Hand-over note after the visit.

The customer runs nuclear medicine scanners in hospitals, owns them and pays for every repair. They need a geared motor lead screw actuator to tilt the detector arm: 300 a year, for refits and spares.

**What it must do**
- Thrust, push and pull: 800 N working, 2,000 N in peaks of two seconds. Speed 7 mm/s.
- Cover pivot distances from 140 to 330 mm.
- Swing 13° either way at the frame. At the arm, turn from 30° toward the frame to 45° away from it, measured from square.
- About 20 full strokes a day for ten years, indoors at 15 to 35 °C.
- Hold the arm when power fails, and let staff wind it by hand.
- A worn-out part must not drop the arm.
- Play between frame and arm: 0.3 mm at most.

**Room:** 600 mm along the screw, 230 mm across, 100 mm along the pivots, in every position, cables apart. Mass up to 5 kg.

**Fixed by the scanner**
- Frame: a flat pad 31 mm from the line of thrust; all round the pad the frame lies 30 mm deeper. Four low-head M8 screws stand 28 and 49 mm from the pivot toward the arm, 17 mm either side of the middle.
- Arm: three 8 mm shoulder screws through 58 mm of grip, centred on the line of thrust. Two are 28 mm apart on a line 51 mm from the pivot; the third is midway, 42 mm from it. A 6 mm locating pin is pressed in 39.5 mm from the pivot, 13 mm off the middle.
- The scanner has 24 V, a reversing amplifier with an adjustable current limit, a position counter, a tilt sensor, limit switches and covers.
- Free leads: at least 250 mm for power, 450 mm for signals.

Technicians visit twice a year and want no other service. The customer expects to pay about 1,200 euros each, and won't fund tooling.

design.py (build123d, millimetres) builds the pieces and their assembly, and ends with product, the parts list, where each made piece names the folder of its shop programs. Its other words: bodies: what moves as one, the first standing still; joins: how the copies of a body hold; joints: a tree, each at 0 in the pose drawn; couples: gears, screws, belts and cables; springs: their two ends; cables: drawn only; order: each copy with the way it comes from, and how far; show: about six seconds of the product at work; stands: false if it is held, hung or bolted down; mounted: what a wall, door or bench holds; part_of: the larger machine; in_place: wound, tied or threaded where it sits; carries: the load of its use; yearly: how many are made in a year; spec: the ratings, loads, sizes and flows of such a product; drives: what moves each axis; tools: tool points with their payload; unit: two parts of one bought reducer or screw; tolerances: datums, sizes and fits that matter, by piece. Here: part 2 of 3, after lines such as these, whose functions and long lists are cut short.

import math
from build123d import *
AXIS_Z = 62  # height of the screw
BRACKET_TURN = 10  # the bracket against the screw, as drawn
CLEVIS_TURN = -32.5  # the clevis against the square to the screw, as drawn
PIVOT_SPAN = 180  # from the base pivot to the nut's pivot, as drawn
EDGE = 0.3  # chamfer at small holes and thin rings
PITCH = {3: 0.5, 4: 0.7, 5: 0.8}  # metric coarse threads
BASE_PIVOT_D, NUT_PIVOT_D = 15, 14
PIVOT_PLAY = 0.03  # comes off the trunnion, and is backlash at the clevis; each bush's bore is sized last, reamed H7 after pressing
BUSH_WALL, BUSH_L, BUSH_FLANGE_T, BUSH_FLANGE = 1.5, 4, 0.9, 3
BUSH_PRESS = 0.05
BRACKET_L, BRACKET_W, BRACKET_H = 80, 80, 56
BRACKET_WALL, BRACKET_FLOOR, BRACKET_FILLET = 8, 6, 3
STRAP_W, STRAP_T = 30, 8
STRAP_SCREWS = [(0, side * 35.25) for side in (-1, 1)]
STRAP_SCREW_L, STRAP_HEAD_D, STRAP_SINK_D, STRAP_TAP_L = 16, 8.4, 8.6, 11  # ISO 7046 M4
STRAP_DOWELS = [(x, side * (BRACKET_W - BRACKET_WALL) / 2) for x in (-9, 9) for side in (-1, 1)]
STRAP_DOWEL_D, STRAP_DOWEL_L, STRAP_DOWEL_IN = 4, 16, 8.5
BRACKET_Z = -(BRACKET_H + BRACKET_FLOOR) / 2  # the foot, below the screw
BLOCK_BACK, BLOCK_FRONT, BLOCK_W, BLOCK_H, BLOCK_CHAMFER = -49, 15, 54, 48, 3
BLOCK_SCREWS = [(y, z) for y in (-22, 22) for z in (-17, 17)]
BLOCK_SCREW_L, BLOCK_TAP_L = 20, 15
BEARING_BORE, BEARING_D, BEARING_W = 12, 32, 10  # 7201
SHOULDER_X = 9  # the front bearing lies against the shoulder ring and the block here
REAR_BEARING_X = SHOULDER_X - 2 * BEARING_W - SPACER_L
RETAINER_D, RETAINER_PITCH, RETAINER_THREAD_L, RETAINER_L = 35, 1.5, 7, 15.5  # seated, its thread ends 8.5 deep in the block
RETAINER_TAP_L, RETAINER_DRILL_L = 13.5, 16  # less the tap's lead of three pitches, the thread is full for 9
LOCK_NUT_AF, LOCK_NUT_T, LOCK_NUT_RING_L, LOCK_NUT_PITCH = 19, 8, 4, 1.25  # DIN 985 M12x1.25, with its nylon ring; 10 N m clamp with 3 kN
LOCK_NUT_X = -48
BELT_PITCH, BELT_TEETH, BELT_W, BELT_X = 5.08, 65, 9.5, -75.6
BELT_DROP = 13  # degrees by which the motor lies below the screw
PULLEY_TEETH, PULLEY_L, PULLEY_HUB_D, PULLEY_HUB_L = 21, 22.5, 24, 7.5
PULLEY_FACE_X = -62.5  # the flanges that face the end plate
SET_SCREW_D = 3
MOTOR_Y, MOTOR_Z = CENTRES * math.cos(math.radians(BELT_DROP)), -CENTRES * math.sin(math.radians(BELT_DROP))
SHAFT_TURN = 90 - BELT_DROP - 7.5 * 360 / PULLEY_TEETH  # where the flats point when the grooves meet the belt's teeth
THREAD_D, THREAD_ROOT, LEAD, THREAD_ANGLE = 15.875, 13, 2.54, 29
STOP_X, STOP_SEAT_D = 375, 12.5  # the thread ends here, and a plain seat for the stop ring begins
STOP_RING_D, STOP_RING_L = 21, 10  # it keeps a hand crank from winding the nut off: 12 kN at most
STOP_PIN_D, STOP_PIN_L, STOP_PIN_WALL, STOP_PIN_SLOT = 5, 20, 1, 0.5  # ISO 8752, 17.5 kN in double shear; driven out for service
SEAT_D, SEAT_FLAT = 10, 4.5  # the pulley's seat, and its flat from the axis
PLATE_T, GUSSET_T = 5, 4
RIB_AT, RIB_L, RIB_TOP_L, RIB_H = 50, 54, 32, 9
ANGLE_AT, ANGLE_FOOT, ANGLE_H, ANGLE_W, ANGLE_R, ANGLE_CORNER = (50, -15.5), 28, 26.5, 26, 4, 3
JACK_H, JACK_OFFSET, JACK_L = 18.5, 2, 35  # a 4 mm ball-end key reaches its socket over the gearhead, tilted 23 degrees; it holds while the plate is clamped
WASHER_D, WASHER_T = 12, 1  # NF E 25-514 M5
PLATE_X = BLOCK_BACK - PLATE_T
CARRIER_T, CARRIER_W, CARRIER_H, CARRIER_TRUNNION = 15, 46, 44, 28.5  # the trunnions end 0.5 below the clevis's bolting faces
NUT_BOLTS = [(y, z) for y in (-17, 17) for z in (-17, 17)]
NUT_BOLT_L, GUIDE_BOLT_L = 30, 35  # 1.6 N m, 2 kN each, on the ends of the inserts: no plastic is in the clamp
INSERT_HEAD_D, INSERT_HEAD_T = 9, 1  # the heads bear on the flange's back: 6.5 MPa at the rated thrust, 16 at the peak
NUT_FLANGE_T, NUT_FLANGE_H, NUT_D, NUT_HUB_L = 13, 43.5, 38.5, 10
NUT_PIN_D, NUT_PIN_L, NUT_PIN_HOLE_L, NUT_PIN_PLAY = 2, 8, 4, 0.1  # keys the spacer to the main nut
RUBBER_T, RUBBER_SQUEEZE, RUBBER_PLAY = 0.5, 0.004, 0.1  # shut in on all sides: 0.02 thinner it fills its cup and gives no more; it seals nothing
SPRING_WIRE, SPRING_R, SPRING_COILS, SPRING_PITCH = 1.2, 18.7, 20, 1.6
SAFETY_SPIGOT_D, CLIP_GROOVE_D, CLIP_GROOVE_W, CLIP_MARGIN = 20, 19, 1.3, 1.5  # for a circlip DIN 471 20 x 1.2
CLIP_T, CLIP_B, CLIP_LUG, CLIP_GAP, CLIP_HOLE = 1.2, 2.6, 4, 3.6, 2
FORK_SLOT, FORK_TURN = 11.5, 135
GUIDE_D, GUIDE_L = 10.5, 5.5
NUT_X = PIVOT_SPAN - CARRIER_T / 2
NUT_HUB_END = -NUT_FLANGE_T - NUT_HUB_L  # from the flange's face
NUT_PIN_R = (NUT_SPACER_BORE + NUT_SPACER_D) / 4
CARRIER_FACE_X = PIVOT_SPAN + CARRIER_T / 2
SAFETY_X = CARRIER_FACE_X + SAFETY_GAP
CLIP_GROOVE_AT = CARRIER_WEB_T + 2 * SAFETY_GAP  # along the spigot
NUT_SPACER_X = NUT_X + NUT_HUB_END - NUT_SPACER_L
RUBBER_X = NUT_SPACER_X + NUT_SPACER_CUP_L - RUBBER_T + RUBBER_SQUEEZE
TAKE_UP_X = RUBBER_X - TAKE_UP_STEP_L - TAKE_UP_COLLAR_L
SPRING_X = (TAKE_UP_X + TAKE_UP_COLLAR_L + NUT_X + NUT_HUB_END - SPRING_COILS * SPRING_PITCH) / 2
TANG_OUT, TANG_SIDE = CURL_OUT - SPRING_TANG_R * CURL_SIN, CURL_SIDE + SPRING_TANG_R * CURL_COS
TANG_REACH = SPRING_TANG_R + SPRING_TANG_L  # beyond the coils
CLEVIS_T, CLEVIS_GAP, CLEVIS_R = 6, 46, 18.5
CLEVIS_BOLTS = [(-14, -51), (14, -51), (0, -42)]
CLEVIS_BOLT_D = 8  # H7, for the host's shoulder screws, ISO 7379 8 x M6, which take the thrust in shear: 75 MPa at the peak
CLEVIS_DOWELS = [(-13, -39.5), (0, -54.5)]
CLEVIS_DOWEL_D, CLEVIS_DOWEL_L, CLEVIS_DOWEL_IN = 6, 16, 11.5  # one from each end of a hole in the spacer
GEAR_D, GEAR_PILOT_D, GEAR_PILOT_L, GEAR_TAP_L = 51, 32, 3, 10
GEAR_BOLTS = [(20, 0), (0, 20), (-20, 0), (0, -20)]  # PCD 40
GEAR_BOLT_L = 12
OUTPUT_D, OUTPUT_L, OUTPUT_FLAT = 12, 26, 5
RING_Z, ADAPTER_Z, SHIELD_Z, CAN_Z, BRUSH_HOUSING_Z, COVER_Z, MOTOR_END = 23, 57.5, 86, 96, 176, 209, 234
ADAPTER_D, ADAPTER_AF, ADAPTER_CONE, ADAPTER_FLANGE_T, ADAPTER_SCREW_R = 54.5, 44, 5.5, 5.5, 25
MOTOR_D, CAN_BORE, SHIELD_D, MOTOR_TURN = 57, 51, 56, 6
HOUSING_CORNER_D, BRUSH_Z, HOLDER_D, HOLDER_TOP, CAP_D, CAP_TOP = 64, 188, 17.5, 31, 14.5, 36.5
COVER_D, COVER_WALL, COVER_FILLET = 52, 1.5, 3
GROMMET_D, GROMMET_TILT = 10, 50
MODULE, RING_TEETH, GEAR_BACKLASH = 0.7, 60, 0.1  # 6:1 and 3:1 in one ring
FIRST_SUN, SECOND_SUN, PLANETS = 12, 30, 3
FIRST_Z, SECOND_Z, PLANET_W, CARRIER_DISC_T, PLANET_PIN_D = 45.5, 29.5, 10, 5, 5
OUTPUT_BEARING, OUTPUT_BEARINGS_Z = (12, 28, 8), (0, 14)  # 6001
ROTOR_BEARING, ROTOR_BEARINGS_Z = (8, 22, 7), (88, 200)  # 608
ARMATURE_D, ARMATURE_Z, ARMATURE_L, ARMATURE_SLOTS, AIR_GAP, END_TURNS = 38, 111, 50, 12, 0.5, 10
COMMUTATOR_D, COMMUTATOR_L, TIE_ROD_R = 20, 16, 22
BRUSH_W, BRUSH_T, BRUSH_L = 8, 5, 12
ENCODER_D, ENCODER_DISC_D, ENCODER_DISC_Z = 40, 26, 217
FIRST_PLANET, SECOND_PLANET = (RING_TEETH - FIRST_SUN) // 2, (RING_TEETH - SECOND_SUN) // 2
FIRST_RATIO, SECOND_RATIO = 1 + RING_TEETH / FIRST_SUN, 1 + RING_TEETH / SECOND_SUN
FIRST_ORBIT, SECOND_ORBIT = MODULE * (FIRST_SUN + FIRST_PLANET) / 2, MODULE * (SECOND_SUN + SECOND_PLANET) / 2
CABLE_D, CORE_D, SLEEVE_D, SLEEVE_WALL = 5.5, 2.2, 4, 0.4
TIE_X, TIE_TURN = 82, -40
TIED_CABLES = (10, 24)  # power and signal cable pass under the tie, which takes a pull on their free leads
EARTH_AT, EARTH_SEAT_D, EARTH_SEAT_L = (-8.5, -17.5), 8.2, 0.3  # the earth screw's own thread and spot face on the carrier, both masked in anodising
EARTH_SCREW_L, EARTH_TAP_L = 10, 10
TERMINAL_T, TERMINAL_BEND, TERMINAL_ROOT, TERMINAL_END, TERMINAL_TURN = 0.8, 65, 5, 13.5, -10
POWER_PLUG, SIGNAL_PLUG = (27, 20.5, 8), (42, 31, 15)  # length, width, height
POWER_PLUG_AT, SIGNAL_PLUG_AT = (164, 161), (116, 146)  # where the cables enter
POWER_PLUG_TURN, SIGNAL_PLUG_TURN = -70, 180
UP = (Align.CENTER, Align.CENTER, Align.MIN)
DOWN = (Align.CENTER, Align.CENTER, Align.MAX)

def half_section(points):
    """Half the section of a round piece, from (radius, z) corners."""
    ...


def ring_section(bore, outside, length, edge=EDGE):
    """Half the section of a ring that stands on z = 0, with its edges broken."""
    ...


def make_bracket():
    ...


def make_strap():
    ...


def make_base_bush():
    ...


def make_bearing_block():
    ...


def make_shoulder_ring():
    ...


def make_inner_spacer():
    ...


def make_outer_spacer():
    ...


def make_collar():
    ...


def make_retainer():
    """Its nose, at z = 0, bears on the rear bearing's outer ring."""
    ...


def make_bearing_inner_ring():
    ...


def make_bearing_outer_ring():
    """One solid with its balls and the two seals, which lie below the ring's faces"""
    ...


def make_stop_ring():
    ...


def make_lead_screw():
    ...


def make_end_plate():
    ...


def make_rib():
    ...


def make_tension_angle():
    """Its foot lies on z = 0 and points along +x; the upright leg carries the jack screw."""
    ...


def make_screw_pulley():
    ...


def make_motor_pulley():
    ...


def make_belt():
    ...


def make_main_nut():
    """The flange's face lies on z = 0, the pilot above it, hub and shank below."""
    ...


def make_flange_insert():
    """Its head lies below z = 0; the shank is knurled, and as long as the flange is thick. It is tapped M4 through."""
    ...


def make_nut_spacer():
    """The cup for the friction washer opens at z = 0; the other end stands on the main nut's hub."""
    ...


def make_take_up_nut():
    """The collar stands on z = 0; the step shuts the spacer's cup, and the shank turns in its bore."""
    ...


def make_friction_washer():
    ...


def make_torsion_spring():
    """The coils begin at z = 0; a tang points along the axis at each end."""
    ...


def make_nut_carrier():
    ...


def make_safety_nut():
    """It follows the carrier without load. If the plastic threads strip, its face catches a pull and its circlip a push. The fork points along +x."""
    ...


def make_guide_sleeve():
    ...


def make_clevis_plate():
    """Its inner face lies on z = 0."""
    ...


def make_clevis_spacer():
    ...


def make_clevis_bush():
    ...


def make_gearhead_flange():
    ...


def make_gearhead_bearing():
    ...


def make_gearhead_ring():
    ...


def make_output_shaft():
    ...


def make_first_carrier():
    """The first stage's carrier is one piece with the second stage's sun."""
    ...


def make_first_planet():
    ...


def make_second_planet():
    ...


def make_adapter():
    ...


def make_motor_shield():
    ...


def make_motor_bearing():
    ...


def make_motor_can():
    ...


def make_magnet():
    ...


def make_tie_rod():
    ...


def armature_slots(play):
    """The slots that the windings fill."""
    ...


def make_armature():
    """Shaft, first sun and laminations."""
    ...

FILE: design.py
def make_winding():
    """The coils with their end turns, and the commutator."""
    shaft, start, end = ROTOR_BEARING[0] / 2, ARMATURE_Z, ARMATURE_Z + ARMATURE_L
    riser, bars = BRUSH_Z - COMMUTATOR_L / 2, COMMUTATOR_D / 2
    with BuildPart() as winding:
        with BuildSketch(Plane.XY.offset(start)):
            add(armature_slots(0.2))
        extrude(amount=ARMATURE_L)
        revolve(half_section([(8, start), (17.5, start), (16, start - END_TURNS + 2), (13, start - END_TURNS), (8, start - END_TURNS + 2)]), Axis.Z)
        revolve(half_section([(8, end), (17.5, end), (16, end + END_TURNS), (bars + 2, riser), (bars, riser), (bars, riser + COMMUTATOR_L),
                              (shaft, riser + COMMUTATOR_L), (shaft, riser), (8, riser)]), Axis.Z)
    return winding.part


def make_brush_housing():
    outside, width = ROTOR_BEARING[1:]
    with BuildPart() as housing:
        with BuildSketch(Plane.XY.offset(BRUSH_HOUSING_Z)):
            RegularPolygon(MOTOR_D / 2, 6, major_radius=False)
            Circle(HOUSING_CORNER_D / 2, mode=Mode.INTERSECT)
        extrude(amount=COVER_Z - BRUSH_HOUSING_Z)
        with Locations((0, 0, BRUSH_HOUSING_Z)):
            Hole(CAN_BORE / 2 - 1, ROTOR_BEARINGS_Z[1] - 1 - BRUSH_HOUSING_Z)
            Hole(outside / 2, ROTOR_BEARINGS_Z[1] + width - BRUSH_HOUSING_Z)
            Hole(outside / 2 - 3, COVER_Z)
            with PolarLocations(TIE_ROD_R, 2, 90):
                Hole(4 / 2, COVER_Z)
        with Locations(*[Plane((0, 0, BRUSH_Z), z_dir=(side, 0, 0)) for side in (-1, 1)]):
            Cylinder(CAP_D / 2, MOTOR_D, align=UP, mode=Mode.SUBTRACT)
            with Locations((0, 0, HOLDER_TOP - 5)):  # spot face round each brush holder
                Cylinder(HOLDER_D / 2 + 1.5, 10, align=UP, mode=Mode.SUBTRACT)
    return housing.part


def make_brush_holder():
    """Along z from the motor's axis, with its lug for the lead toward +x."""
    with BuildPart() as holder:
        with Locations((0, 0, COMMUTATOR_D / 2 + 2)):
            Cylinder(CAP_D / 2, HOLDER_TOP - COMMUTATOR_D / 2 - 2, align=UP)
        with Locations((0, 0, HOLDER_TOP)):
            Cylinder(HOLDER_D / 2, 5, align=DOWN)
            with Locations((HOLDER_D / 2 + 1, 0, 1)):
                Box(5, 7, 2.5, align=DOWN)
            Cylinder(CAP_D / 2, 1, align=UP, mode=Mode.SUBTRACT)
        Box(BRUSH_T, BRUSH_W, HOLDER_TOP, align=UP, mode=Mode.SUBTRACT)
    return holder.part


def make_brush():
    with BuildPart() as brush:
        with Locations((0, 0, COMMUTATOR_D / 2)):
            Box(BRUSH_T, BRUSH_W, BRUSH_L, align=UP)
        with BuildSketch(Plane.XY.offset(COMMUTATOR_D / 2 + BRUSH_L)):
            Circle(BRUSH_T / 2 - 0.2)
            Circle(BRUSH_T / 2 - 0.7, mode=Mode.SUBTRACT)
        extrude(amount=HOLDER_TOP - COMMUTATOR_D / 2 - BRUSH_L)
    return brush.part


def make_brush_cap():
    with BuildPart() as cap:
        with Locations((0, 0, HOLDER_TOP)):
            Cylinder(CAP_D / 2, CAP_TOP - HOLDER_TOP, align=UP)
        fillet(cap.edges().sort_by(Axis.Z)[-1], 1)
        with Locations((0, 0, CAP_TOP)):
            Box(1.2, CAP_D, 3, rotation=(0, 0, 30), mode=Mode.SUBTRACT)
    return cap.part


def make_encoder_disc():
    with BuildPart() as disc:
        with Locations((0, 0, ENCODER_DISC_Z)):
            Cylinder(ENCODER_DISC_D / 2, 0.5, align=UP)
            Cylinder(ROTOR_BEARING[0] / 2 + 2, 6, align=UP)
            Hole(ROTOR_BEARING[0] / 2, 6)
    return disc.part


def make_encoder_body():
    """A base with two posts for the board, and the optical fork round the disc's rim."""
    with BuildPart() as body:
        with Locations((0, 0, COVER_Z)):
            Cylinder(ENCODER_D / 2 - 2, 3, align=UP)
            Hole(ROTOR_BEARING[0] / 2 + 1, 3)
            with PolarLocations(ENCODER_DISC_D / 2 + 3, 2):
                Cylinder(2, ENCODER_DISC_Z + 7 - COVER_Z, align=UP)
            with Locations((0, -ENCODER_DISC_D / 2, 0)):
                Box(12, 9, ENCODER_DISC_Z + 7 - COVER_Z, align=UP)
        with Locations((0, 0, ENCODER_DISC_Z + 0.25)):
            Cylinder(ENCODER_DISC_D / 2 + 0.5, 2, mode=Mode.SUBTRACT)
    return body.part


def make_encoder_board():
    """It carries the line driver and the signal cable's socket."""
    with BuildPart() as board:
        with Locations((0, 0, ENCODER_DISC_Z + 7)):
            Cylinder(ENCODER_D / 2 - 2, 1.6, align=UP)
            with Locations((0, -6, 1.6)):
                Box(10, 4, 1.5, align=UP)
            with Locations((0, 6, 1.6)):
                Box(12, 4, 3, align=UP)
    return board.part


GROMMET_PLANE = Plane((0, COVER_D / 2 - 2.5, MOTOR_END - 4.5), x_dir=(1, 0, 0),
                      z_dir=(0, math.sin(math.radians(GROMMET_TILT)), math.cos(math.radians(GROMMET_TILT))))


def make_encoder_cover():
    with BuildPart() as cover:
        with Locations((0, 0, COVER_Z)):
            Cylinder(COVER_D / 2, MOTOR_END - COVER_Z, align=UP)
            fillet(cover.edges().sort_by(Axis.Z)[-1], COVER_FILLET)
            Hole(COVER_D / 2 - COVER_WALL, MOTOR_END - COVER_Z - COVER_WALL)
        with Locations(GROMMET_PLANE):
            Hole(GROMMET_D / 2, 7)
    return cover.part


def make_grommet():
    with BuildPart() as grommet:
        with Locations(GROMMET_PLANE):
            Cylinder(GROMMET_D / 2, 7)
            fillet(grommet.edges().filter_by(GeomType.CIRCLE), 1)
            Hole(CABLE_D / 2, 7)
    return grommet.part


# ---------------------------------------------------------------- standard parts

SOCKET_HEAD = {3: (5.5, 2.5), 4: (7, 3), 5: (8.5, 4)}  # ISO 4762: head and key
HEXAGON_HEAD = {4: (7, 2.8), 5: (8, 3.5)}  # ISO 4017: across flats and height
SPRING_WASHER, NUT_WASHER = (5.1, 8.8, 1.6), (4.1, 7, 1.2)  # DIN 7980 M5 and M4: bore, outside, thickness
PLAIN_WASHER = (5.3, 10, 1)  # ISO 7089 M5
TOOTHED_WASHER, WASHER_TEETH = (4.3, 8, 0.5), 8  # DIN 6797 A M4


def shank(d, length):
    with BuildPart() as rod:
        Cylinder(d / 2, length, align=DOWN)
        chamfer(rod.edges().sort_by(Axis.Z)[0], 0.12 * d)
    return rod.part


def socket_screw(d, length):
    head, key = SOCKET_HEAD[d]
    with BuildPart() as screw:
        Cylinder(head / 2, d, align=UP)
        chamfer(screw.edges().sort_by(Axis.Z)[-1], 0.08 * d)
        with BuildSketch(Plane.XY.offset(d)):
            RegularPolygon(key / 2, 6, major_radius=False)
        extrude(amount=-0.55 * d, mode=Mode.SUBTRACT)
        add(shank(d, length))
    return screw.part


def hexagon(across, height):
    """A hexagon head or nut with its corners turned off."""
    r, corner = across / 2, across / math.sqrt(3)
    drop = (corner - r) * math.tan(math.radians(30))
    with BuildPart() as head:
        with BuildSketch():
            RegularPolygon(r, 6, major_radius=False)
        extrude(amount=height)
        revolve(half_section([(0, 0), (r - 0.1, 0), (corner + 0.1, drop), (corner + 0.1, height - drop), (r - 0.1, height), (0, height)]), Axis.Z, mode=Mode.INTERSECT)
    return head.part


def hexagon_bolt(d, length):
    with BuildPart() as bolt:
        add(hexagon(*HEXAGON_HEAD[d]))
        add(shank(d, length))
    return bolt.part


def set_screw(length):
    with BuildPart() as screw:
        add(shank(SET_SCREW_D, length))
        with BuildSketch():
            RegularPolygon(0.75, 6, major_radius=False)
        extrude(amount=-2, mode=Mode.SUBTRACT)
    return screw.part


def dowel(d, length):
    with BuildPart() as pin:
        Cylinder(d / 2, length, align=UP)
        chamfer(pin.edges().filter_by(GeomType.CIRCLE), d / 10)
    return pin.part


def washer(bore, outside, thickness):
    with BuildPart() as ring:
        revolve(ring_section(bore, outside, thickness, 0), Axis.Z)
    return ring.part


def make_strap_screw():
    """ISO 7046, with its cross recess; the head's top lies on z = 0."""
    with BuildPart() as screw:
        add(shank(4, STRAP_SCREW_L))
        revolve(half_section([(0, 0), (0, -STRAP_SINK_D / 2), (STRAP_HEAD_D / 2, (STRAP_HEAD_D - STRAP_SINK_D) / 2), (STRAP_HEAD_D / 2, 0)]), Axis.Z)
        for plane in (Plane.XZ, Plane.YZ):
            with BuildSketch(plane):
                Polygon((-2.3, 0), (-0.6, -2.4), (0.6, -2.4), (2.3, 0), align=None)
            extrude(amount=0.45, both=True, mode=Mode.SUBTRACT)
    return screw.part


def split_washer(bore, outside, thickness):
    """A spring washer, pressed flat."""
    with BuildPart() as ring:
        add(washer(bore, outside, thickness))
        with Locations(Location(((bore + outside) / 4, 0, thickness / 2), (30, 0, 0))):
            Box(bore, 0.3, 4 * thickness, mode=Mode.SUBTRACT)
    return ring.part


def make_toothed_washer():
    """Its teeth, which are twisted, are drawn pressed flat."""
    bore, outside, thickness = TOOTHED_WASHER
    with BuildPart() as ring:
        add(washer(bore, outside, thickness))
        with PolarLocations(outside / 2, WASHER_TEETH):
            Box(2, 1, 4 * thickness, mode=Mode.SUBTRACT)
    return ring.part


def make_circlip():
    """DIN 471, sprung into its groove; the ring thins toward its lugs, at -y."""
    inner, across = CLIP_GROOVE_D / 2, (CLIP_GAP + CLIP_LUG) / 2
    down = math.sqrt((inner + CLIP_LUG - CLIP_HOLE) ** 2 - across**2)
    with BuildPart() as ring:
        with BuildSketch() as flat:
            with Locations((0, 0.2 * CLIP_B)):
                Circle(inner + 0.8 * CLIP_B)
            with Locations((-across, -0.6 * inner), (across, -0.6 * inner)):
                Rectangle(CLIP_LUG, inner + CLIP_LUG, align=(Align.CENTER, Align.MAX))
            Circle(inner + CLIP_LUG, mode=Mode.INTERSECT)
            Circle(inner, mode=Mode.SUBTRACT)
            Rectangle(CLIP_GAP, inner + 2 * CLIP_LUG, align=(Align.CENTER, Align.MAX), mode=Mode.SUBTRACT)
            fillet(flat.vertices(), 0.15 * CLIP_B)
            with Locations((-across, -down), (across, -down)):
                Circle(CLIP_HOLE / 2, mode=Mode.SUBTRACT)
        extrude(amount=CLIP_T)
    return ring.part


def make_stop_pin():
    """ISO 8752, a slotted spring pin, drawn as its hole closes it."""
    with BuildPart() as pin:
        add(dowel(STOP_PIN_D, STOP_PIN_L))
        Cylinder(STOP_PIN_D / 2 - STOP_PIN_WALL, STOP_PIN_L, align=UP, mode=Mode.SUBTRACT)
        with Locations((STOP_PIN_D / 2, 0, 0)):
            Box(3 * STOP_PIN_WALL, STOP_PIN_SLOT, STOP_PIN_L, align=UP, mode=Mode.SUBTRACT)
    return pin.part


def make_lock_nut():
    with BuildPart() as nut:
        add(hexagon(LOCK_NUT_AF, LOCK_NUT_T))
        with Locations((0, 0, LOCK_NUT_T)):
            Cone(0.47 * LOCK_NUT_AF, 0.4 * LOCK_NUT_AF, LOCK_NUT_RING_L, align=UP)
        Hole(BEARING_BORE / 2, LOCK_NUT_T + LOCK_NUT_RING_L)
    return nut.part


def cable_tie(bundle, width, thickness, cables=()):
    """Drawn closed round the z axis and round cables that lie on the bundle at those angles, with its tail cut off; the head stands toward +y."""
    r = bundle / 2
    with BuildPart() as tie:
        with Locations((0, r + 0.6 * width, 0)):
            Box(1.7 * width, 1.2 * width, 1.7 * width)
        fillet(tie.edges(), thickness / 2)
        with Locations((0, r + 1.2 * width, 0)):
            Box(1.5 * thickness, width / 2, width, mode=Mode.SUBTRACT)
        for grow, mode in ((thickness, Mode.ADD), (0, Mode.SUBTRACT)):
            with BuildSketch():
                Circle(r + grow)
                for angle in cables:
                    with PolarLocations(r + CABLE_D / 2, 1, angle):
                        Circle(CABLE_D / 2 + grow)
                if cables:
                    make_hull()
            extrude(amount=width / 2 if grow else width, both=True, mode=mode)
    return tie.part


TERMINAL_NECK = Plane((TERMINAL_ROOT, 0, TERMINAL_T / 2), x_dir=(0, 1, 0),
                      z_dir=(math.cos(math.radians(TERMINAL_BEND)), 0, math.sin(math.radians(TERMINAL_BEND))))


def make_earth_terminal():
    """An M4 crimp ring, with its neck bent up."""
    with BuildPart() as terminal:
        with BuildSketch():
            Circle(4)
            Rectangle(TERMINAL_ROOT + EDGE, 3.4, align=(Align.MIN, Align.CENTER))
            Circle(2.15, mode=Mode.SUBTRACT)
        extrude(amount=TERMINAL_T)
        with Locations(TERMINAL_NECK):
            Box(3.4, TERMINAL_T, 3, align=UP)
            with Locations((0, 0, 2.5)):
                Cylinder(2, 5.5, align=UP)
            with Locations((0, 0, 3.5)):
                Cylinder(1.2, 5, align=UP, mode=Mode.SUBTRACT)
    return terminal.part


def make_terminal_sleeve():
    with BuildPart() as sleeve:
        with BuildSketch(TERMINAL_NECK.offset(3)):
            Circle(2.45)
            Circle(2, mode=Mode.SUBTRACT)
        extrude(amount=TERMINAL_END - 3)
    return sleeve.part


def make_power_plug():
    """Three keyed poles at 6.35 mm, with a latch on each side. The cable enters at x = 0."""
    length, width, height = POWER_PLUG
    with BuildPart() as plug:
        Box(length / 2, width, height, align=(Align.MIN, Align.CENTER, Align.MIN))
        with BuildSketch(Plane.YZ.offset(length / 2)):
            with Locations((0, height / 2)):
                with GridLocations(6.35, 0, 3, 1):
                    RectangleRounded(5.6, 5.6, 2)
                    Circle(1.5, mode=Mode.SUBTRACT)
        extrude(amount=length / 2)
        for side in (-1, 1):
            with BuildSketch(Plane.XY.offset(2)):
                Polygon(*[(x, side * (width / 2 + y)) for x, y in [(8, -1), (11, -1), (11, 1.5), (22, 1.5), (19, 3.7), (19, 2.7), (2, 3.7), (2, 2.5), (8, 1.8)]], align=None)
            extrude(amount=height - 4, dir=(0, 0, 1))
    return plug.part


def make_signal_plug():
    """A nine-pole D-sub in its hood. The cable enters at x = 0."""
    length, width, height = SIGNAL_PLUG
    with BuildPart() as plug:
        with BuildSketch():
            Polygon((0, -6), (8, -7), (18, -width / 2), (length - 6, -width / 2), (length - 6, width / 2), (18, width / 2), (8, 7), (0, 6), align=None)
        extrude(amount=height)
        chamfer(plug.edges().filter_by(Plane.XY), 1)
        with BuildSketch(Plane.YZ.offset(length - 6)) as shell:
            with Locations((0, height / 2)):
                Trapezoid(17.5, 8.3, 80)
            fillet(shell.vertices(), 2)
            offset(amount=-0.5, mode=Mode.SUBTRACT)
        extrude(amount=6)
    return plug.part


# ---------------------------------------------------------------- places


def on_screw(x, turn=0, y=0, z=0):
    """A piece's z along the screw at x; turned by 0, its x points to +y and its y up."""
    return Location(Plane.YZ.offset(x)) * Location((y, AXIS_Z + z, 0), (0, 0, turn))


def on_motor(turn=0, z=0):
    return on_screw(BLOCK_BACK + z, turn, MOTOR_Y, MOTOR_Z)


def point(place, x=0, y=0, z=0):
    return list((place * Location((x, y, z))).position)


def set_screw_places(hub, z, seats):
    """One screw on the flat, one on the round; seats gives the radius of each tip and the screw's length."""
    return [hub * Location((0, 0, z), (0, 0, turn)) * Location((r + length, 0, 0), (0, 90, 0)) for turn, (r, length) in zip((0, 90), seats)]


def planet_places(z, orbit):
    return [on_motor(SHAFT_TURN + k * 360 / PLANETS, z) * Location((orbit, 0, 0)) for k in range(PLANETS)]


FLIP = Location((0, 0, 0), (180, 0, 0))
BRACKET = Location((0, 0, AXIS_Z + BRACKET_Z), (0, 0, BRACKET_TURN))
STRAP = BRACKET * Location((0, 0, BRACKET_H))
CLEVIS = Location((PIVOT_SPAN, 0, AXIS_Z), (0, 0, CLEVIS_TURN))
CLEVIS_PLATES = [CLEVIS * Location((0, 0, CLEVIS_GAP / 2)), CLEVIS * Location((0, 0, -CLEVIS_GAP / 2), (0, 180, 0))]
BEARINGS_X = (SHOULDER_X - BEARING_W, REAR_BEARING_X)
SCREW_PULLEY = on_screw(PULLEY_FACE_X - PULLEY_L, SHAFT_TURN)
MOTOR_PULLEY = on_motor(SHAFT_TURN, PULLEY_FACE_X + PULLEY_HUB_L - BLOCK_BACK)
SCREW_SET_SCREWS = set_screw_places(SCREW_PULLEY, PULLEY_HUB_L / 2, [(SEAT_FLAT, 6), (SEAT_D / 2, 10)])
MOTOR_SET_SCREWS = set_screw_places(MOTOR_PULLEY, -PULLEY_HUB_L / 2, [(OUTPUT_FLAT, 6), (OUTPUT_D / 2, 6)])
STOP_PIN = on_screw(STOP_X + STOP_RING_L / 2, SHAFT_TURN) * Location((-STOP_PIN_L / 2, 0, 0), (0, 90, 0))
ANGLE = on_screw(BLOCK_BACK, 0, *ANGLE_AT)
PLATE_SCREWS = [on_screw(PLATE_X, 0, y, z) * FLIP for y, z in BLOCK_SCREWS]
GEAR_SCREWS = [on_screw(PLATE_X, 0, MOTOR_Y + y, MOTOR_Z + z) * FLIP for y, z in GEAR_BOLTS]
ADAPTER_SCREWS = [on_motor(turn, SHIELD_Z - ADAPTER_FLANGE_T) * Location((ADAPTER_SCREW_R, 0, 0)) * FLIP for turn in range(45, 360, 90)]
SPRING = on_screw(SPRING_X, -90)
LOWER_BOLT, GUIDE_BOLT, *FAR_BOLTS = [on_screw(CARRIER_FACE_X, 0, y, z) for y, z in NUT_BOLTS]
EARTH_SEAT = on_screw(CARRIER_FACE_X - EARTH_SEAT_L, TERMINAL_TURN, *EARTH_AT)
TERMINAL = EARTH_SEAT * Location((0, 0, TOOTHED_WASHER[2]))
NUT_WASHERS = [LOWER_BOLT, *FAR_BOLTS]
EARTH_WASHER = TERMINAL * Location((0, 0, TERMINAL_T))
CLEVIS_DOWELS_Z = (CLEVIS_GAP / 2 - CLEVIS_DOWEL_IN, CLEVIS_DOWEL_IN - CLEVIS_GAP / 2 - CLEVIS_DOWEL_L)
FIRST_PLANETS, SECOND_PLANETS = planet_places(FIRST_Z, FIRST_ORBIT), planet_places(SECOND_Z, SECOND_ORBIT)
BRUSHES = [on_motor(MOTOR_TURN) * Location(Plane((0, 0, BRUSH_Z), x_dir=(0, 1, 0), z_dir=(side, 0, 0))) for side in (-1, 1)]
GROMMET = on_motor(MOTOR_TURN) * Location(GROMMET_PLANE)
MOTOR_TIE = on_motor(TIE_TURN, TIE_X - BLOCK_BACK)
CORE_TIE = Location(Plane((169, 111, 70), x_dir=(0, 0, 1), z_dir=(4, 1, 0))) * Location((0, 0, 0), (0, 0, -60))
POWER_PLUG_PLACE = Location((*POWER_PLUG_AT, 0), (0, 0, POWER_PLUG_TURN))
SIGNAL_PLUG_PLACE = Location((*SIGNAL_PLUG_AT, 0), (0, 0, SIGNAL_PLUG_TURN))

if __name__ == "__main__":
    base_bush, clevis_bush, clevis_plate = make_base_bush(), make_clevis_bush(), make_clevis_plate()
    strap_screw, strap_dowel, clevis_dowel = make_strap_screw(), dowel(STRAP_DOWEL_D, STRAP_DOWEL_L), dowel(CLEVIS_DOWEL_D, CLEVIS_DOWEL_L)
    inner_ring, outer_ring = make_bearing_inner_ring(), make_bearing_outer_ring()
    slot_washer, spring_washer, plain_washer = washer(PLAIN_WASHER[0], WASHER_D, WASHER_T), split_washer(*SPRING_WASHER), washer(*PLAIN_WASHER)
    plate_screw, gear_bolt, nut_bolt, short_set_screw = socket_screw(5, BLOCK_SCREW_L), hexagon_bolt(5, GEAR_BOLT_L), hexagon_bolt(4, NUT_BOLT_L), set_screw(6)
    first_planet, second_planet, gearhead_bearing, motor_bearing = make_first_planet(), make_second_planet(), make_gearhead_bearing(), make_motor_bearing()
    magnet, tie_rod, brush_holder, brush, brush_cap = make_magnet(), make_tie_rod(), make_brush_holder(), make_brush(), make_brush_cap()
    adapter_screw, nut_washer, flange_insert = socket_screw(3, 12), split_washer(*NUT_WASHER), make_flange_insert()
    assembly = Compound(children=[
        BRACKET * make_bracket(),  # Bracket-1
        STRAP * make_strap(),  # Strap-1
        BRACKET * Location((0, 0, BRACKET_FLOOR)) * FLIP * base_bush,  # Base bush-1
        STRAP * base_bush,  # Base bush-2
        *[STRAP * Location((x, y, -STRAP_DOWEL_IN)) * strap_dowel for x, y in STRAP_DOWELS],  # Strap dowel
        *[STRAP * Location((x, y, STRAP_T)) * strap_screw for x, y in STRAP_SCREWS],  # Strap screw
        Location((0, 0, AXIS_Z)) * make_bearing_block(),  # Bearing block-1
        *[on_screw(x) * outer_ring for x in BEARINGS_X],  # Bearing outer ring
        *[on_screw(x) * inner_ring for x in BEARINGS_X],  # Bearing inner ring
        on_screw(REAR_BEARING_X + BEARING_W) * make_outer_spacer(),  # Outer spacer-1
        on_screw(REAR_BEARING_X + BEARING_W) * make_inner_spacer(),  # Inner spacer-1
        on_screw(REAR_BEARING_X) * make_retainer(),  # Retainer-1
        on_screw(0, SHAFT_TURN) * make_lead_screw(),  # Lead screw-1
        on_screw(SHOULDER_X) * make_shoulder_ring(),  # Shoulder ring-1
        on_screw(STOP_X, SHAFT_TURN) * make_stop_ring(),  # Stop ring-1
        STOP_PIN * make_stop_pin(),  # Stop pin-1
        on_screw(LOCK_NUT_X) * make_collar(),  # Collar-1
        on_screw(LOCK_NUT_X) * FLIP * make_lock_nut(),  # Lock nut-1
        on_screw(PLATE_X) * make_end_plate(),  # End plate-1
        on_screw(PLATE_X, -BELT_DROP) * Location((RIB_AT, -GUSSET_T / 2, 0), (-90, 0, 0)) * make_rib(),  # Rib-1
        ANGLE * make_tension_angle(),  # Tension angle-1
        ANGLE * Location((BLOCK_W / 2 + JACK_L - ANGLE_AT[0], JACK_OFFSET, JACK_H), (0, 90, 0)) * socket_screw(5, JACK_L),  # Jack screw-1
        *[place * slot_washer for place in PLATE_SCREWS],  # Slot washer
        *[place * Location((0, 0, WASHER_T)) * spring_washer for place in PLATE_SCREWS],  # Spring washer
        *[place * Location((0, 0, WASHER_T + SPRING_WASHER[2])) * plate_screw for place in PLATE_SCREWS],  # Plate screw
        *[place * plain_washer for place in GEAR_SCREWS],  # Gearhead washer
        *[place * Location((0, 0, PLAIN_WASHER[2])) * gear_bolt for place in GEAR_SCREWS],  # Gearhead bolt
        SCREW_PULLEY * make_screw_pulley(),  # Screw pulley-1
        MOTOR_PULLEY * make_motor_pulley(),  # Motor pulley-1
        *[place * short_set_screw for place in (SCREW_SET_SCREWS[0], *MOTOR_SET_SCREWS)],  # Set screw
        SCREW_SET_SCREWS[1] * set_screw(10),  # Long set screw-1
        on_screw(BELT_X, -BELT_DROP) * make_belt(),  # Belt-1
        on_screw(NUT_X) * make_main_nut(),  # Main nut-1
        *[on_screw(NUT_X - NUT_FLANGE_T, 0, y, z) * flange_insert for y, z in NUT_BOLTS],  # Flange insert
        on_screw(NUT_SPACER_X) * make_nut_spacer(),  # Nut spacer-1
        on_screw(NUT_X + NUT_HUB_END - NUT_PIN_HOLE_L, 0, 0, NUT_PIN_R) * dowel(NUT_PIN_D, NUT_PIN_L),  # Spacer pin-1
        on_screw(TAKE_UP_X) * make_take_up_nut(),  # Take-up nut-1

        on_screw(RUBBER_X - RUBBER_SQUEEZE / 2) * make_friction_washer(),  # Friction washer-1
        SPRING * make_torsion_spring(),  # Torsion spring-1
        Location((PIVOT_SPAN, 0, AXIS_Z)) * make_nut_carrier(),  # Nut carrier-1
        on_screw(SAFETY_X, FORK_TURN) * make_safety_nut(),  # Safety nut-1
        on_screw(SAFETY_X - CLIP_GROOVE_AT - (CLIP_GROOVE_W + CLIP_T) / 2) * make_circlip(),  # Circlip-1
        GUIDE_BOLT * make_guide_sleeve(),  # Guide sleeve-1
        GUIDE_BOLT * Location((0, 0, GUIDE_L)) * hexagon_bolt(4, GUIDE_BOLT_L),  # Guide bolt-1
        *[place * nut_washer for place in (*NUT_WASHERS, EARTH_WASHER)],  # Nut washer
        *[place * Location((0, 0, NUT_WASHER[2])) * nut_bolt for place in NUT_WASHERS],  # Nut bolt
        EARTH_SEAT * make_toothed_washer(),  # Toothed washer-1
        EARTH_WASHER * Location((0, 0, NUT_WASHER[2])) * socket_screw(4, EARTH_SCREW_L),  # Earth screw-1
        TERMINAL * make_earth_terminal(),  # Earth terminal-1
        TERMINAL * make_terminal_sleeve(),  # Terminal sleeve-1
        *[place * clevis_plate for place in CLEVIS_PLATES],  # Clevis plate
        *[place * clevis_bush for place in CLEVIS_PLATES],  # Clevis bush
        CLEVIS * Location((0, 0, -CLEVIS_GAP / 2)) * make_clevis_spacer(),  # Clevis spacer-1
        *[CLEVIS * Location((x, y, z)) * clevis_dowel for z in CLEVIS_DOWELS_Z for x, y in CLEVIS_DOWELS],  # Clevis dowel
        on_motor() * make_gearhead_flange(),  # Gearhead flange-1
        *[on_motor(0, z) * gearhead_bearing for z in OUTPUT_BEARINGS_Z],  # Gearhead bearing
        on_motor(SHAFT_TURN) * make_gearhead_ring(),  # Gearhead ring-1
        on_motor(SHAFT_TURN) * make_output_shaft(),  # Output shaft-1
        *[place * second_planet for place in SECOND_PLANETS],  # Second planet
        on_motor(SHAFT_TURN) * make_first_carrier(),  # First carrier-1
        *[place * first_planet for place in FIRST_PLANETS],  # First planet
        on_motor() * make_adapter(),  # Adapter-1
        *[place * adapter_screw for place in ADAPTER_SCREWS],  # Adapter screw
        on_motor() * make_motor_shield(),  # Motor shield-1
        *[on_motor(0, z) * motor_bearing for z in ROTOR_BEARINGS_Z],  # Motor bearing
        on_motor() * make_motor_can(),  # Motor can-1
        *[on_motor(MOTOR_TURN + turn) * magnet for turn in (-65, 115)],  # Magnet
        *[on_motor(MOTOR_TURN + turn) * tie_rod for turn in (90, 270)],  # Tie rod
        on_motor(SHAFT_TURN) * make_armature(),  # Armature-1
        on_motor(SHAFT_TURN) * make_winding(),  # Winding-1
        on_motor(MOTOR_TURN) * make_brush_housing(),  # Brush housing-1
        *[place * brush_holder for place in BRUSHES],  # Brush holder
        *[place * brush for place in BRUSHES],  # Brush
        *[place * brush_cap for place in BRUSHES],  # Brush cap
        on_motor() * make_encoder_disc(),  # Encoder disc-1
        on_motor(MOTOR_TURN) * make_encoder_body(),  # Encoder body-1
        on_motor(MOTOR_TURN) * make_encoder_board(),  # Encoder board-1
        on_motor(MOTOR_TURN) * make_encoder_cover(),  # Encoder cover-1
        on_motor(MOTOR_TURN) * make_grommet(),  # Grommet-1
        MOTOR_TIE * cable_tie(MOTOR_D, 4.8, 1.3, TIED_CABLES),  # Motor tie-1
        CORE_TIE * cable_tie(2.2 * CORE_D, 2.5, 1),  # Core tie-1
        POWER_PLUG_PLACE * make_power_plug(),  # Power plug-1
        SIGNAL_PLUG_PLACE * make_signal_plug(),  # Signal plug-1
    ])


def copies(name, count):
    return [f"{name}-{k + 1}" for k in range(count)]


def made(folder, material, finish, **more):
    return {"folder": folder, "material": material, "finish": finish, **more}


def bought(name, material, finish, grams, **more):
    return {"bought": name, "material": material, "finish": finish, "grams": grams, **more}


def thread(male, d, pitch, start, end):
    return {"male": male, "d": d, "pitch": pitch, "from": list(start), "to": list(end)}


def hub_threads(bore, z):
    return [thread(False, SET_SCREW_D, PITCH[SET_SCREW_D], (x * bore / 2, y * bore / 2, z), (x * PULLEY_HUB_D / 2, y * PULLEY_HUB_D / 2, z)) for x, y in ((1, 0), (0, 1))]


def trunnion_fits(pivot, height):
    return {"features": [{"at": [0, 0, side * (height + BUSH_L) / 2], "d": pivot - PIVOT_PLAY, "size": "js7"} for side in (-1, 1)]}


def bush_fits(pivot):
    return {"features": [{"at": [0, 0, BUSH_L / 2], "d": d, "size": band} for d, band in ((pivot, "H7"), (pivot + 2 * BUSH_WALL + BUSH_PRESS, "h7"))]}


def clevis_fits(thickness):
    return {"features": [{"at": [x, y, thickness / 2], "d": CLEVIS_BOLT_D, "size": "H7"} for x, y in CLEVIS_BOLTS]}


def hinge(name, on, moves, at, axis, **more):
    return {"name": name, "type": "hinge", "on": on, "moves": moves, "at": at, "axis": axis, **more}


def put(what, way, travel, **more):
    return {"put": [what] if isinstance(what, str) else what, "from": way, "travel": travel, **more}


def heading(place, way=(0, 0, 1)):
    """Where a place turns a direction to."""
    return [b - a for a, b in zip(point(place), point(place, *way))]


def cable(d, finish, route, first=None, last=None, on_nut=0):
    """A cable through the route's points, of which the last so many ride on the nut; at each it heads midway between the two legs."""
    legs = [(Vector(*b) - Vector(*a)).normalized() for a, b in zip(route, route[1:])]
    ways = [list((a + b).normalized()) for a, b in zip(legs[:1] + legs, legs + legs[-1:])]
    ways[0], ways[-1] = first or ways[0], last or ways[-1]
    ways = [BACK if at in (POWER_TIED, SIGNAL_TIED) else way for at, way in zip(route, ways)]  # under the tie it lies along the motor
    bodies = ["drive"] * (len(route) - on_nut) + ["nut"] * on_nut
    return {"d": d, "finish": finish, "through": [[body, list(at), way] for body, at, way in zip(bodies, route, ways)]}


def sleeve(finish, over, start):
    """A sleeve shrunk on a cable, from that point of its route to the next."""
    return {"d": over["d"] + 2 * SLEEVE_WALL, "finish": finish, "through": over["through"][start:][:2]}


X, Y, Z, BACK, BELOW = [1, 0, 0], [0, 1, 0], [0, 0, 1], [-1, 0, 0], [0, 0, -1]
SCREW_AXIS, MOTOR_AXIS, NUT_PIVOT = [0, 0, AXIS_Z], point(on_motor()), [PIVOT_SPAN, 0, AXIS_Z]
ALLOY, STEEL, BRONZE = "aluminium 6061-T6", "free-cutting steel 11SMnPb30", "phosphor bronze"
ACETAL = "acetal (POM)"  # the brown bearing grade, with PTFE
BLACK_ANODISE, YELLOW_ZINC, NUT_BROWN = "#303034 anodised aluminium", "#cfc68c zinc steel", "#3d3330 plastic"
GEARMOTOR = "planetary gearbox motor EPG 51.2, 18:1, brushed DC 24 V 70 W 0.22 N m 3000 rpm, with encoder 5 V 500 lines"
BEARING = "angular contact ball bearing 7201 B 2RS, 12 x 32 x 10, for universal matching"
CRIMP_RING = "crimp ring terminal M4, blue"  # its barrel takes 1.5 to 2.5 mm2: the 0.75 mm2 core is stripped twice as long and crimped folded double
GEARMOTOR_FIXED = ["Gearhead flange-1", *copies("Gearhead bearing", 2), "Gearhead ring-1", "Adapter-1", *copies("Adapter screw", 4), "Motor shield-1",
                   *copies("Motor bearing", 2), "Motor can-1", *copies("Magnet", 2), *copies("Tie rod", 2), "Brush housing-1", *copies("Brush holder", 2),
                   *copies("Brush", 2), *copies("Brush cap", 2), "Encoder body-1", "Encoder board-1", "Encoder cover-1", "Grommet-1"]
ROTOR = ["Armature-1", "Winding-1", "Encoder disc-1"]
PLANET_SETS = [(f"{stage} planet {k + 1}", f"{stage.title()} planet-{k + 1}", carrier, carrier_copy, place, -RING_TEETH / teeth)
               for stage, carrier, carrier_copy, places, teeth in (("first", "first carrier", "First carrier-1", FIRST_PLANETS, FIRST_PLANET),
                                                                   ("second", "output", "Output shaft-1", SECOND_PLANETS, SECOND_PLANET))
               for k, place in enumerate(places)]
# The host's tilt sensor is the reference, and its limit switches keep the stroke; 6.8 beyond its outer end the stop ring halts a hand crank.
STROKE = [-55, 170]  # at the inner limit the clevis's heel clears the bracket's toe at every swing and tilt
THRUST, PEAK_THRUST = 800, 2000  # N; the belt sets the one, the host's current limit the other

# Cable routes
LUGS = [point(place, HOLDER_D / 2 + 3.5, 0, HOLDER_TOP - 0.25) for place in BRUSHES]
SHEATH_END = (218, 135, 55)
POWER_TIED, SIGNAL_TIED = [point(MOTOR_TIE * Location((0, 0, 0), (0, 0, angle)), (MOTOR_D + CABLE_D) / 2) for angle in TIED_CABLES]
POWER_ENTRY, SIGNAL_ENTRY = point(POWER_PLUG_PLACE, z=POWER_PLUG[2] / 2), point(SIGNAL_PLUG_PLACE, z=SIGNAL_PLUG[2] / 2)
# Both cables run along the motor and under the tie first; beyond it 300 mm of the power cable and 500 of the signal cable are free, for the host's sockets and the swing.
SIGNAL_ROUTE = [point(GROMMET, z=-3.5), point(GROMMET, z=3.5), (201, 108, 82), (222, 119, 79), (227, 128, 54), (211, 135, 31), (188, 138, 21), (163, 141, 23),
                (137, 142, 26), (108, 140, 28), SIGNAL_TIED, (50, 139, 24), (15, 139, 16), (-16, 143, 9), (-46, 160, 6), (-65, 188, 3), (-72, 215, 3), (-61, 240, 3),
                (-35, 259, 3), (0, 268, 3), (36, 266, 3), (73, 248, 3), (103, 216, 3), (119, 197, 3), (133, 180, 3), (138, 163, 5), (131, 150, 7), SIGNAL_ENTRY]
POWER_ROUTE = [SHEATH_END, (228, 141, 49), (233, 149, 35), (227, 151, 20), (210, 144, 12), (188, 135, 13), (163, 137, 16), (135, 138, 18), (108, 137, 21), POWER_TIED,
               (58, 138, 16), (40, 151, 8), (28, 175, 3), (18, 200, 3), (19, 221, 3), (33, 233, 3), (52, 234, 4), (79, 228, 9), (109, 219, 9), (137, 206, 4), (149, 193, 4),
               (158, 175, 4), POWER_ENTRY]
BLUE_ROUTE = [LUGS[0], (147, 83, 59), (152, 91, 67), (157, 101, 70), point(CORE_TIE, -1.2, -0.7), (200, 124, 62), SHEATH_END]
BROWN_ROUTE = [LUGS[1], (143, 135, 59), (151, 123, 67), (159, 113, 70), point(CORE_TIE, 1.2, -0.7), (199, 126, 62), SHEATH_END]
# The earth core is 350 long from the small tie, and needs 280 with the nut at the tip
EARTH_ROUTE = [SHEATH_END, (196, 125, 66), point(CORE_TIE, 0, 1.3), (163, 95, 73), (172, 76, 75), (191, 62, 79), (211, 62, 68), (228, 71, 32), (234, 69, 14),
               (232, 60, 4), (242, 52, 2), (262, 51, 2), (283, 50, 2), (294, 39, 13), (226, 25, 25), (208, 7, 40), point(TERMINAL * Location(TERMINAL_NECK), z=TERMINAL_END - 4)]
SIGNAL_CABLE = cable(CABLE_D, "#9a9c9e plastic", SIGNAL_ROUTE, heading(GROMMET), heading(SIGNAL_PLUG_PLACE, X))
POWER_CABLE = cable(CABLE_D, "#e8e6e0 plastic", POWER_ROUTE, last=heading(POWER_PLUG_PLACE, X))

product = {
    "name": "Lead screw tilt drive",
    "yearly": 300,
    "part_of": "nuclear medicine scanner",
    "stands": False,
    "mounted": ["Bracket-1"],
    "pieces": {
        "Bracket": made("bracket", ALLOY, BLACK_ANODISE),
        "Strap": made("strap", ALLOY, BLACK_ANODISE),
        "Base bush": made("base_bush", BRONZE, "bronze"),
        "Bearing block": made("bearing_block", ALLOY, BLACK_ANODISE, threads=[thread(False, RETAINER_D, RETAINER_PITCH, (BLOCK_BACK, 0, 0), (BLOCK_BACK + RETAINER_TAP_L, 0, 0))]),
        "Outer spacer": made("outer_spacer", STEEL, "blackened steel"),
        "Inner spacer": made("inner_spacer", STEEL, "blackened steel"),
        "Shoulder ring": made("shoulder_ring", STEEL, "blackened steel"),
        "Stop ring": made("stop_ring", STEEL, "blackened steel"),
        "Collar": made("collar", STEEL, "blackened steel"),
        "Retainer": made("retainer", STEEL, "blackened steel", threads=[thread(True, RETAINER_D, RETAINER_PITCH, (0, 0, -RETAINER_L), (0, 0, RETAINER_THREAD_L - RETAINER_L))]),
        "End plate": made("end_plate", "structural steel S355", YELLOW_ZINC),
        "Rib": made("rib", "mild steel S235", YELLOW_ZINC),
        "Tension angle": made("tension_angle", "mild steel S235", YELLOW_ZINC, threads=[thread(False, 5, PITCH[5], (0, JACK_OFFSET, JACK_H), (GUSSET_T, JACK_OFFSET, JACK_H))]),
        "Main nut": made("main_nut", ACETAL, NUT_BROWN),
        "Flange insert": made("flange_insert", STEEL, "blackened steel", threads=[thread(False, 4, PITCH[4], (0, 0, -INSERT_HEAD_T), (0, 0, NUT_FLANGE_T))]),
        "Nut spacer": made("nut_spacer", STEEL, "blackened steel"),
        "Take-up nut": made("take_up_nut", ACETAL, NUT_BROWN),
        "Friction washer": made("friction_washer", "rubber NBR", "black rubber"),
        "Torsion spring": made("torsion_spring", "stainless spring steel 301", "stainless steel"),
        "Nut carrier": made("nut_carrier", ALLOY, BLACK_ANODISE),
        "Safety nut": made("safety_nut", BRONZE, "bronze"),
        "Guide sleeve": made("guide_sleeve", STEEL, "blackened steel"),
        "Clevis plate": made("clevis_plate", ALLOY, "#c8cac8 anodised aluminium"),
        "Clevis spacer": made("clevis_spacer", ALLOY, BLACK_ANODISE),
        "Clevis bush": made("clevis_bush", BRONZE, "bronze"),
        "Lead screw": bought("rolled lead screw 5/8-10 Acme x 500, right hand, ends machined", "stainless steel 303", "stainless steel", 580,
                             threads=[thread(True, BEARING_BORE, LOCK_NUT_PITCH, (0, 0, PULLEY_FACE_X), (0, 0, LOCK_NUT_X + 3))]),
        "Bearing outer ring": bought(BEARING, "bearing steel 100Cr6", "steel", 27),
        "Bearing inner ring": bought(BEARING, "bearing steel 100Cr6", "steel", 11),
        "Lock nut": bought(f"nylon-insert lock nut DIN 985 M{BEARING_BORE}x{LOCK_NUT_PITCH}", "zinc steel", "zinc steel", 15,
                           threads=[thread(False, BEARING_BORE, LOCK_NUT_PITCH, (0, 0, 0), (0, 0, LOCK_NUT_T + LOCK_NUT_RING_L))]),
        "Screw pulley": bought("timing pulley XL, 21 teeth, 9.5 mm belt, bore 10", "aluminium 6061", "aluminium", 38, threads=hub_threads(SEAT_D, PULLEY_HUB_L / 2)),
        "Motor pulley": bought("timing pulley XL, 21 teeth, 9.5 mm belt, bore 12", "aluminium 6061", "aluminium", 36, threads=hub_threads(OUTPUT_D, -PULLEY_HUB_L / 2)),
        "Belt": bought("timing belt XL, 9.5 wide, endless, 330.2 long, 65 teeth, polyurethane with aramid cords", "polyurethane rubber", "black rubber", 7, flexible=True),
        "Set screw": {"bought": "ISO4026 M3x6", "finish": "blackened steel"},
        "Long set screw": {"bought": "ISO4026 M3x10", "finish": "blackened steel"},
        "Strap screw": bought(f"countersunk cross-head screw ISO 7046 M4x{STRAP_SCREW_L}", "stainless steel 304", "stainless steel", 1.7,
                              threads=[thread(True, 4, PITCH[4], (0, 0, -2.7), (0, 0, -STRAP_SCREW_L))]),
        "Strap dowel": {"bought": f"ISO2338 {STRAP_DOWEL_D}x{STRAP_DOWEL_L}", "finish": "steel"},
        "Clevis dowel": {"bought": f"ISO2338 {CLEVIS_DOWEL_D}x{CLEVIS_DOWEL_L}", "finish": "steel"},
        "Spacer pin": {"bought": f"ISO2338 {NUT_PIN_D}x{NUT_PIN_L}", "finish": "steel"},
        "Circlip": bought("shaft circlip DIN 471 20 x 1.2, groove 19 x 1.3", "spring steel", "blackened spring steel", 1.3),
        "Stop pin": bought(f"slotted spring pin ISO 8752 {STOP_PIN_D} x {STOP_PIN_L}", "spring steel", "blackened spring steel", 1.9),
        "Plate screw": {"bought": f"ISO4762 M5x{BLOCK_SCREW_L}", "finish": "blackened steel"},
        "Jack screw": bought(f"socket head cap screw M5x{JACK_L}, threaded to the head", "steel", "blackened steel", 6.4,
                             threads=[thread(True, 5, PITCH[5], (0, 0, 0), (0, 0, -JACK_L))]),
        "Slot washer": bought("plain washer M5, NF E 25-514 M, 5.3 x 12 x 1", "zinc steel", "zinc steel", 0.7),
        "Spring washer": bought("spring lock washer M5, DIN 7980, square section, 5.1 x 8.8 x 1.6", "zinc steel", "zinc steel", 0.5),
        "Gearhead washer": {"bought": "ISO7089 M5", "finish": "zinc steel"},
        "Gearhead bolt": {"bought": f"ISO4017 M5x{GEAR_BOLT_L}", "finish": "zinc steel"},
        "Nut washer": bought("spring lock washer M4, DIN 7980, square section, 4.1 x 7 x 1.2", "zinc steel", "zinc steel", 0.2),
        "Nut bolt": {"bought": f"ISO4017 M4x{NUT_BOLT_L}", "finish": "stainless steel"},
        "Guide bolt": {"bought": f"ISO4017 M4x{GUIDE_BOLT_L}", "finish": "stainless steel"},
        "Earth screw": {"bought": f"ISO4762 M4x{EARTH_SCREW_L}", "finish": "blackened steel"},
        "Toothed washer": bought("toothed lock washer M4, DIN 6797 A, 4.3 x 8 x 0.5", "zinc steel", "zinc steel", 0.1),
        "Gearhead flange": bought(GEARMOTOR, "aluminium", "aluminium", 92, threads=[thread(False, 5, PITCH[5], (x, y, 0), (x, y, GEAR_TAP_L)) for x, y in GEAR_BOLTS]),
        "Gearhead bearing": bought(GEARMOTOR, "bearing steel 100Cr6", "steel", 17),
        "Gearhead ring": bought(GEARMOTOR, "steel", "black paint", 175),
        "Output shaft": bought(GEARMOTOR, "steel", "steel", 105),
        "Second planet": bought(GEARMOTOR, "steel", "steel", 5),
        "First carrier": bought(GEARMOTOR, "steel", "steel", 63),
        "First planet": bought(GEARMOTOR, "steel", "steel", 15),
        "Adapter": bought(GEARMOTOR, "aluminium", "aluminium", 110),
        "Adapter screw": bought(GEARMOTOR, "steel", "zinc steel", 1),
        "Motor shield": bought(GEARMOTOR, "aluminium", "aluminium", 65),
        "Motor bearing": bought(GEARMOTOR, "bearing steel 100Cr6", "steel", 10),
        "Motor can": bought(GEARMOTOR, "steel", "black paint", 320),
        "Magnet": bought(GEARMOTOR, "ferrite", "dark grey", 84),
        "Tie rod": bought(GEARMOTOR, "steel", "zinc steel", 12),
        "Armature": bought(GEARMOTOR, "steel", "steel", 340),
        "Winding": bought(GEARMOTOR, "copper", "copper", 220),
        "Brush housing": bought(GEARMOTOR, "aluminium", "cast aluminium", 120),
        "Brush holder": bought(GEARMOTOR, "bakelite", "black plastic", 6),
        "Brush": bought(GEARMOTOR, "carbon", "dark grey", 2),
        "Brush cap": bought(GEARMOTOR, "bakelite", "black plastic", 1.5),
        "Encoder disc": bought(GEARMOTOR, "aluminium", "aluminium", 2),
        "Encoder body": bought(GEARMOTOR, "PBT-GF30", "black plastic", 7),
        "Encoder board": bought(GEARMOTOR, "FR4", "green plastic", 4),
        "Encoder cover": bought(GEARMOTOR, "PA6-GF30", "black plastic", 12),
        "Grommet": bought(GEARMOTOR, "rubber", "black rubber", 0.5),
        "Earth terminal": bought(CRIMP_RING, "copper, tinned", "tin", 0.7),
        "Terminal sleeve": bought(CRIMP_RING, "pvc", "blue plastic", 0.1),
        "Motor tie": bought("cable tie 4.8 x 250, nylon, 220 N", "PA6", "#e4e4cc plastic", 1.6, flexible=True),
        "Core tie": bought("cable tie 2.5 x 100, nylon, 80 N", "PA6", "#e4e4cc plastic", 0.2, flexible=True),
        "Power plug": bought("plug, 3 poles, keyed and latching, 6.35 mm pitch, 600 V 15 A", "PA6", "#f0f0e0 plastic", 5),
        "Signal plug": bought("D-sub plug, 9 poles, with hood, 5 A", "ABS", "dark grey plastic", 22),
    },
    "tolerances": {
        "Bearing block": trunnion_fits(BASE_PIVOT_D, BLOCK_H),
        "Nut carrier": trunnion_fits(NUT_PIVOT_D, CARRIER_H),
        "Base bush": bush_fits(BASE_PIVOT_D),
        "Clevis bush": bush_fits(NUT_PIVOT_D),
        "Clevis plate": clevis_fits(CLEVIS_T),
        "Clevis spacer": clevis_fits(CLEVIS_GAP),
        "together": [["Clevis plate", "Clevis spacer"]],  # all six holes are reamed through both plates and the spacer at once, and the three stay a set
    },
    "bodies": {
        "bracket": ["Bracket-1", "Strap-1", *copies("Base bush", 2), *copies("Strap dowel", 4), *copies("Strap screw", 2)],
        "drive": ["Bearing block-1", *copies("Bearing outer ring", 2), "Outer spacer-1", "Retainer-1", "End plate-1", "Rib-1", "Tension angle-1", "Jack screw-1",
                  *copies("Slot washer", 4), *copies("Spring washer", 4), *copies("Plate screw", 4), *copies("Gearhead washer", 4), *copies("Gearhead bolt", 4),
                  "Belt-1", *GEARMOTOR_FIXED, "Motor tie-1", "Core tie-1", "Power plug-1", "Signal plug-1"],
        "screw": ["Lead screw-1", "Shoulder ring-1", *copies("Bearing inner ring", 2), "Inner spacer-1", "Collar-1", "Lock nut-1", "Screw pulley-1", "Set screw-1", "Long set screw-1",
                  "Stop ring-1", "Stop pin-1"],
        "take-up": ["Take-up nut-1"],
        "nut": ["Main nut-1", *copies("Flange insert", 4), "Nut spacer-1", "Spacer pin-1", "Friction washer-1", "Torsion spring-1", "Nut carrier-1",
                "Safety nut-1", "Circlip-1", "Guide sleeve-1", "Guide bolt-1", *copies("Nut washer", 4), *copies("Nut bolt", 3),
                "Toothed washer-1", "Earth screw-1", "Earth terminal-1", "Terminal sleeve-1"],
        "clevis": [*copies("Clevis plate", 2), *copies("Clevis bush", 2), "Clevis spacer-1", *copies("Clevis dowel", 4)],
        "output": ["Output shaft-1", "Motor pulley-1", "Set screw-2", "Set screw-3"],
        "first carrier": ["First carrier-1"],
        "rotor": ROTOR,
        **{body: [copy] for body, copy, *_ in PLANET_SETS},
    },
    # Retainer, set screws, jack screw, gearhead bolts and guide bolt go in with a medium threadlocker, which no join names
    "joins": [
        ["Base bush-1", "Bracket-1", "press"], ["Base bush-2", "Strap-1", "press"],
        *[[pin, "Bracket-1", "press"] for pin in copies("Strap dowel", 4)],
        ["Shoulder ring-1", "Lead screw-1", "press"],
        *[["Stop pin-1", piece, "press"] for piece in ("Lead screw-1", "Stop ring-1")],
        *[[insert, "Main nut-1", "press"] for insert in copies("Flange insert", 4)],
        ["Spacer pin-1", "Nut spacer-1", "press"], ["Circlip-1", "Safety nut-1", "snap"],
        ["Rib-1", "End plate-1", "weld"], ["Tension angle-1", "End plate-1", "weld"],  # TIG fillets, before the zinc
        *[[bush, plate, "press"] for bush, plate in zip(copies("Clevis bush", 2), copies("Clevis plate", 2))],
        *[[pin, piece, "press"] for k, pin in enumerate(copies("Clevis dowel", 4)) for piece in ("Clevis spacer-1", f"Clevis plate-{k // 2 + 1}")],
        ["Motor tie-1", "Motor can-1", "tie"],
    ],
    "joints": [
        hinge("swing", "bracket", "drive", SCREW_AXIS, Z, range=[BRACKET_TURN - 15, BRACKET_TURN + 15], holds_by="load"),
        # Only the host, through the clevis, keeps the nut from turning
        {"name": "stroke", "type": "slide", "on": "drive", "moves": "nut", "at": NUT_PIVOT, "axis": X, "range": STROKE},
        # Turned further out, near the end of the stroke, the clevis's spacer would meet the stop ring
        hinge("tilt", "nut", "clevis", NUT_PIVOT, Z, range=[-1, 78.5], holds_by="load"),
        # The range is the thread's play when new; with wear the nut screws on along the thread
        hinge("take-up", "nut", "take-up", SCREW_AXIS, X, range=[-8, 1], holds_by=["Friction washer-1", "Take-up nut-1"]),
        hinge("screw", "drive", "screw", SCREW_AXIS, X),
        hinge("output", "drive", "output", MOTOR_AXIS, X),
        hinge("first carrier", "drive", "first carrier", MOTOR_AXIS, X),
        hinge("rotor", "drive", "rotor", MOTOR_AXIS, X),
        *[hinge(body, carrier, body, point(place), X) for body, _, carrier, _, place, _ in PLANET_SETS],
    ],
    "couples": [
        {"follows": "screw", "drive": "stroke", "ratio": -360 / LEAD, "between": ["Lead screw-1", "Main nut-1"]},
        {"follows": "output", "drive": "screw", "between": ["Motor pulley-1", "Screw pulley-1"], "belt": "Belt-1", "ratio": 1},
        {"follows": "first carrier", "drive": "output", "ratio": SECOND_RATIO, "between": ["First carrier-1", "Output shaft-1"], "unit": True},
        {"follows": "rotor", "drive": "first carrier", "ratio": FIRST_RATIO, "between": ["Armature-1", "First carrier-1"], "unit": True},
        *[{"follows": body, "drive": carrier, "ratio": ratio, "between": [copy, carrier_copy], "unit": True} for body, copy, carrier, carrier_copy, _, ratio in PLANET_SETS],
    ],
    "springs": [{"copy": "Torsion spring-1", "from": ["take-up", point(SPRING, TANG_OUT, -TANG_SIDE, -TANG_REACH)],
                 "to": ["nut", point(SPRING, TANG_OUT, TANG_SIDE, SPRING_COILS * SPRING_PITCH + TANG_REACH)]}],
    # The thread is coated with PTFE grease, renewed every six months: its friction stays under 0.09 (0.08 gives 40%), and 3000 rpm give 7 mm/s.
    # With the drag of nut and bearings the rated thrust takes 0.9 N m and the peak 2.3; the gearmotor gives 0.22 N m x 18 x 0.8 x 0.95 = 3 N m.
    # There is no brake: without power the 3.2 degree thread locks itself down to a friction of 0.055, and the gearmotor's drag adds to that.
    "drives": [{"joint": "stroke", "by": ["Motor can-1", "Armature-1"], "rated": THRUST, "peak": PEAK_THRUST, "speed": 7}],
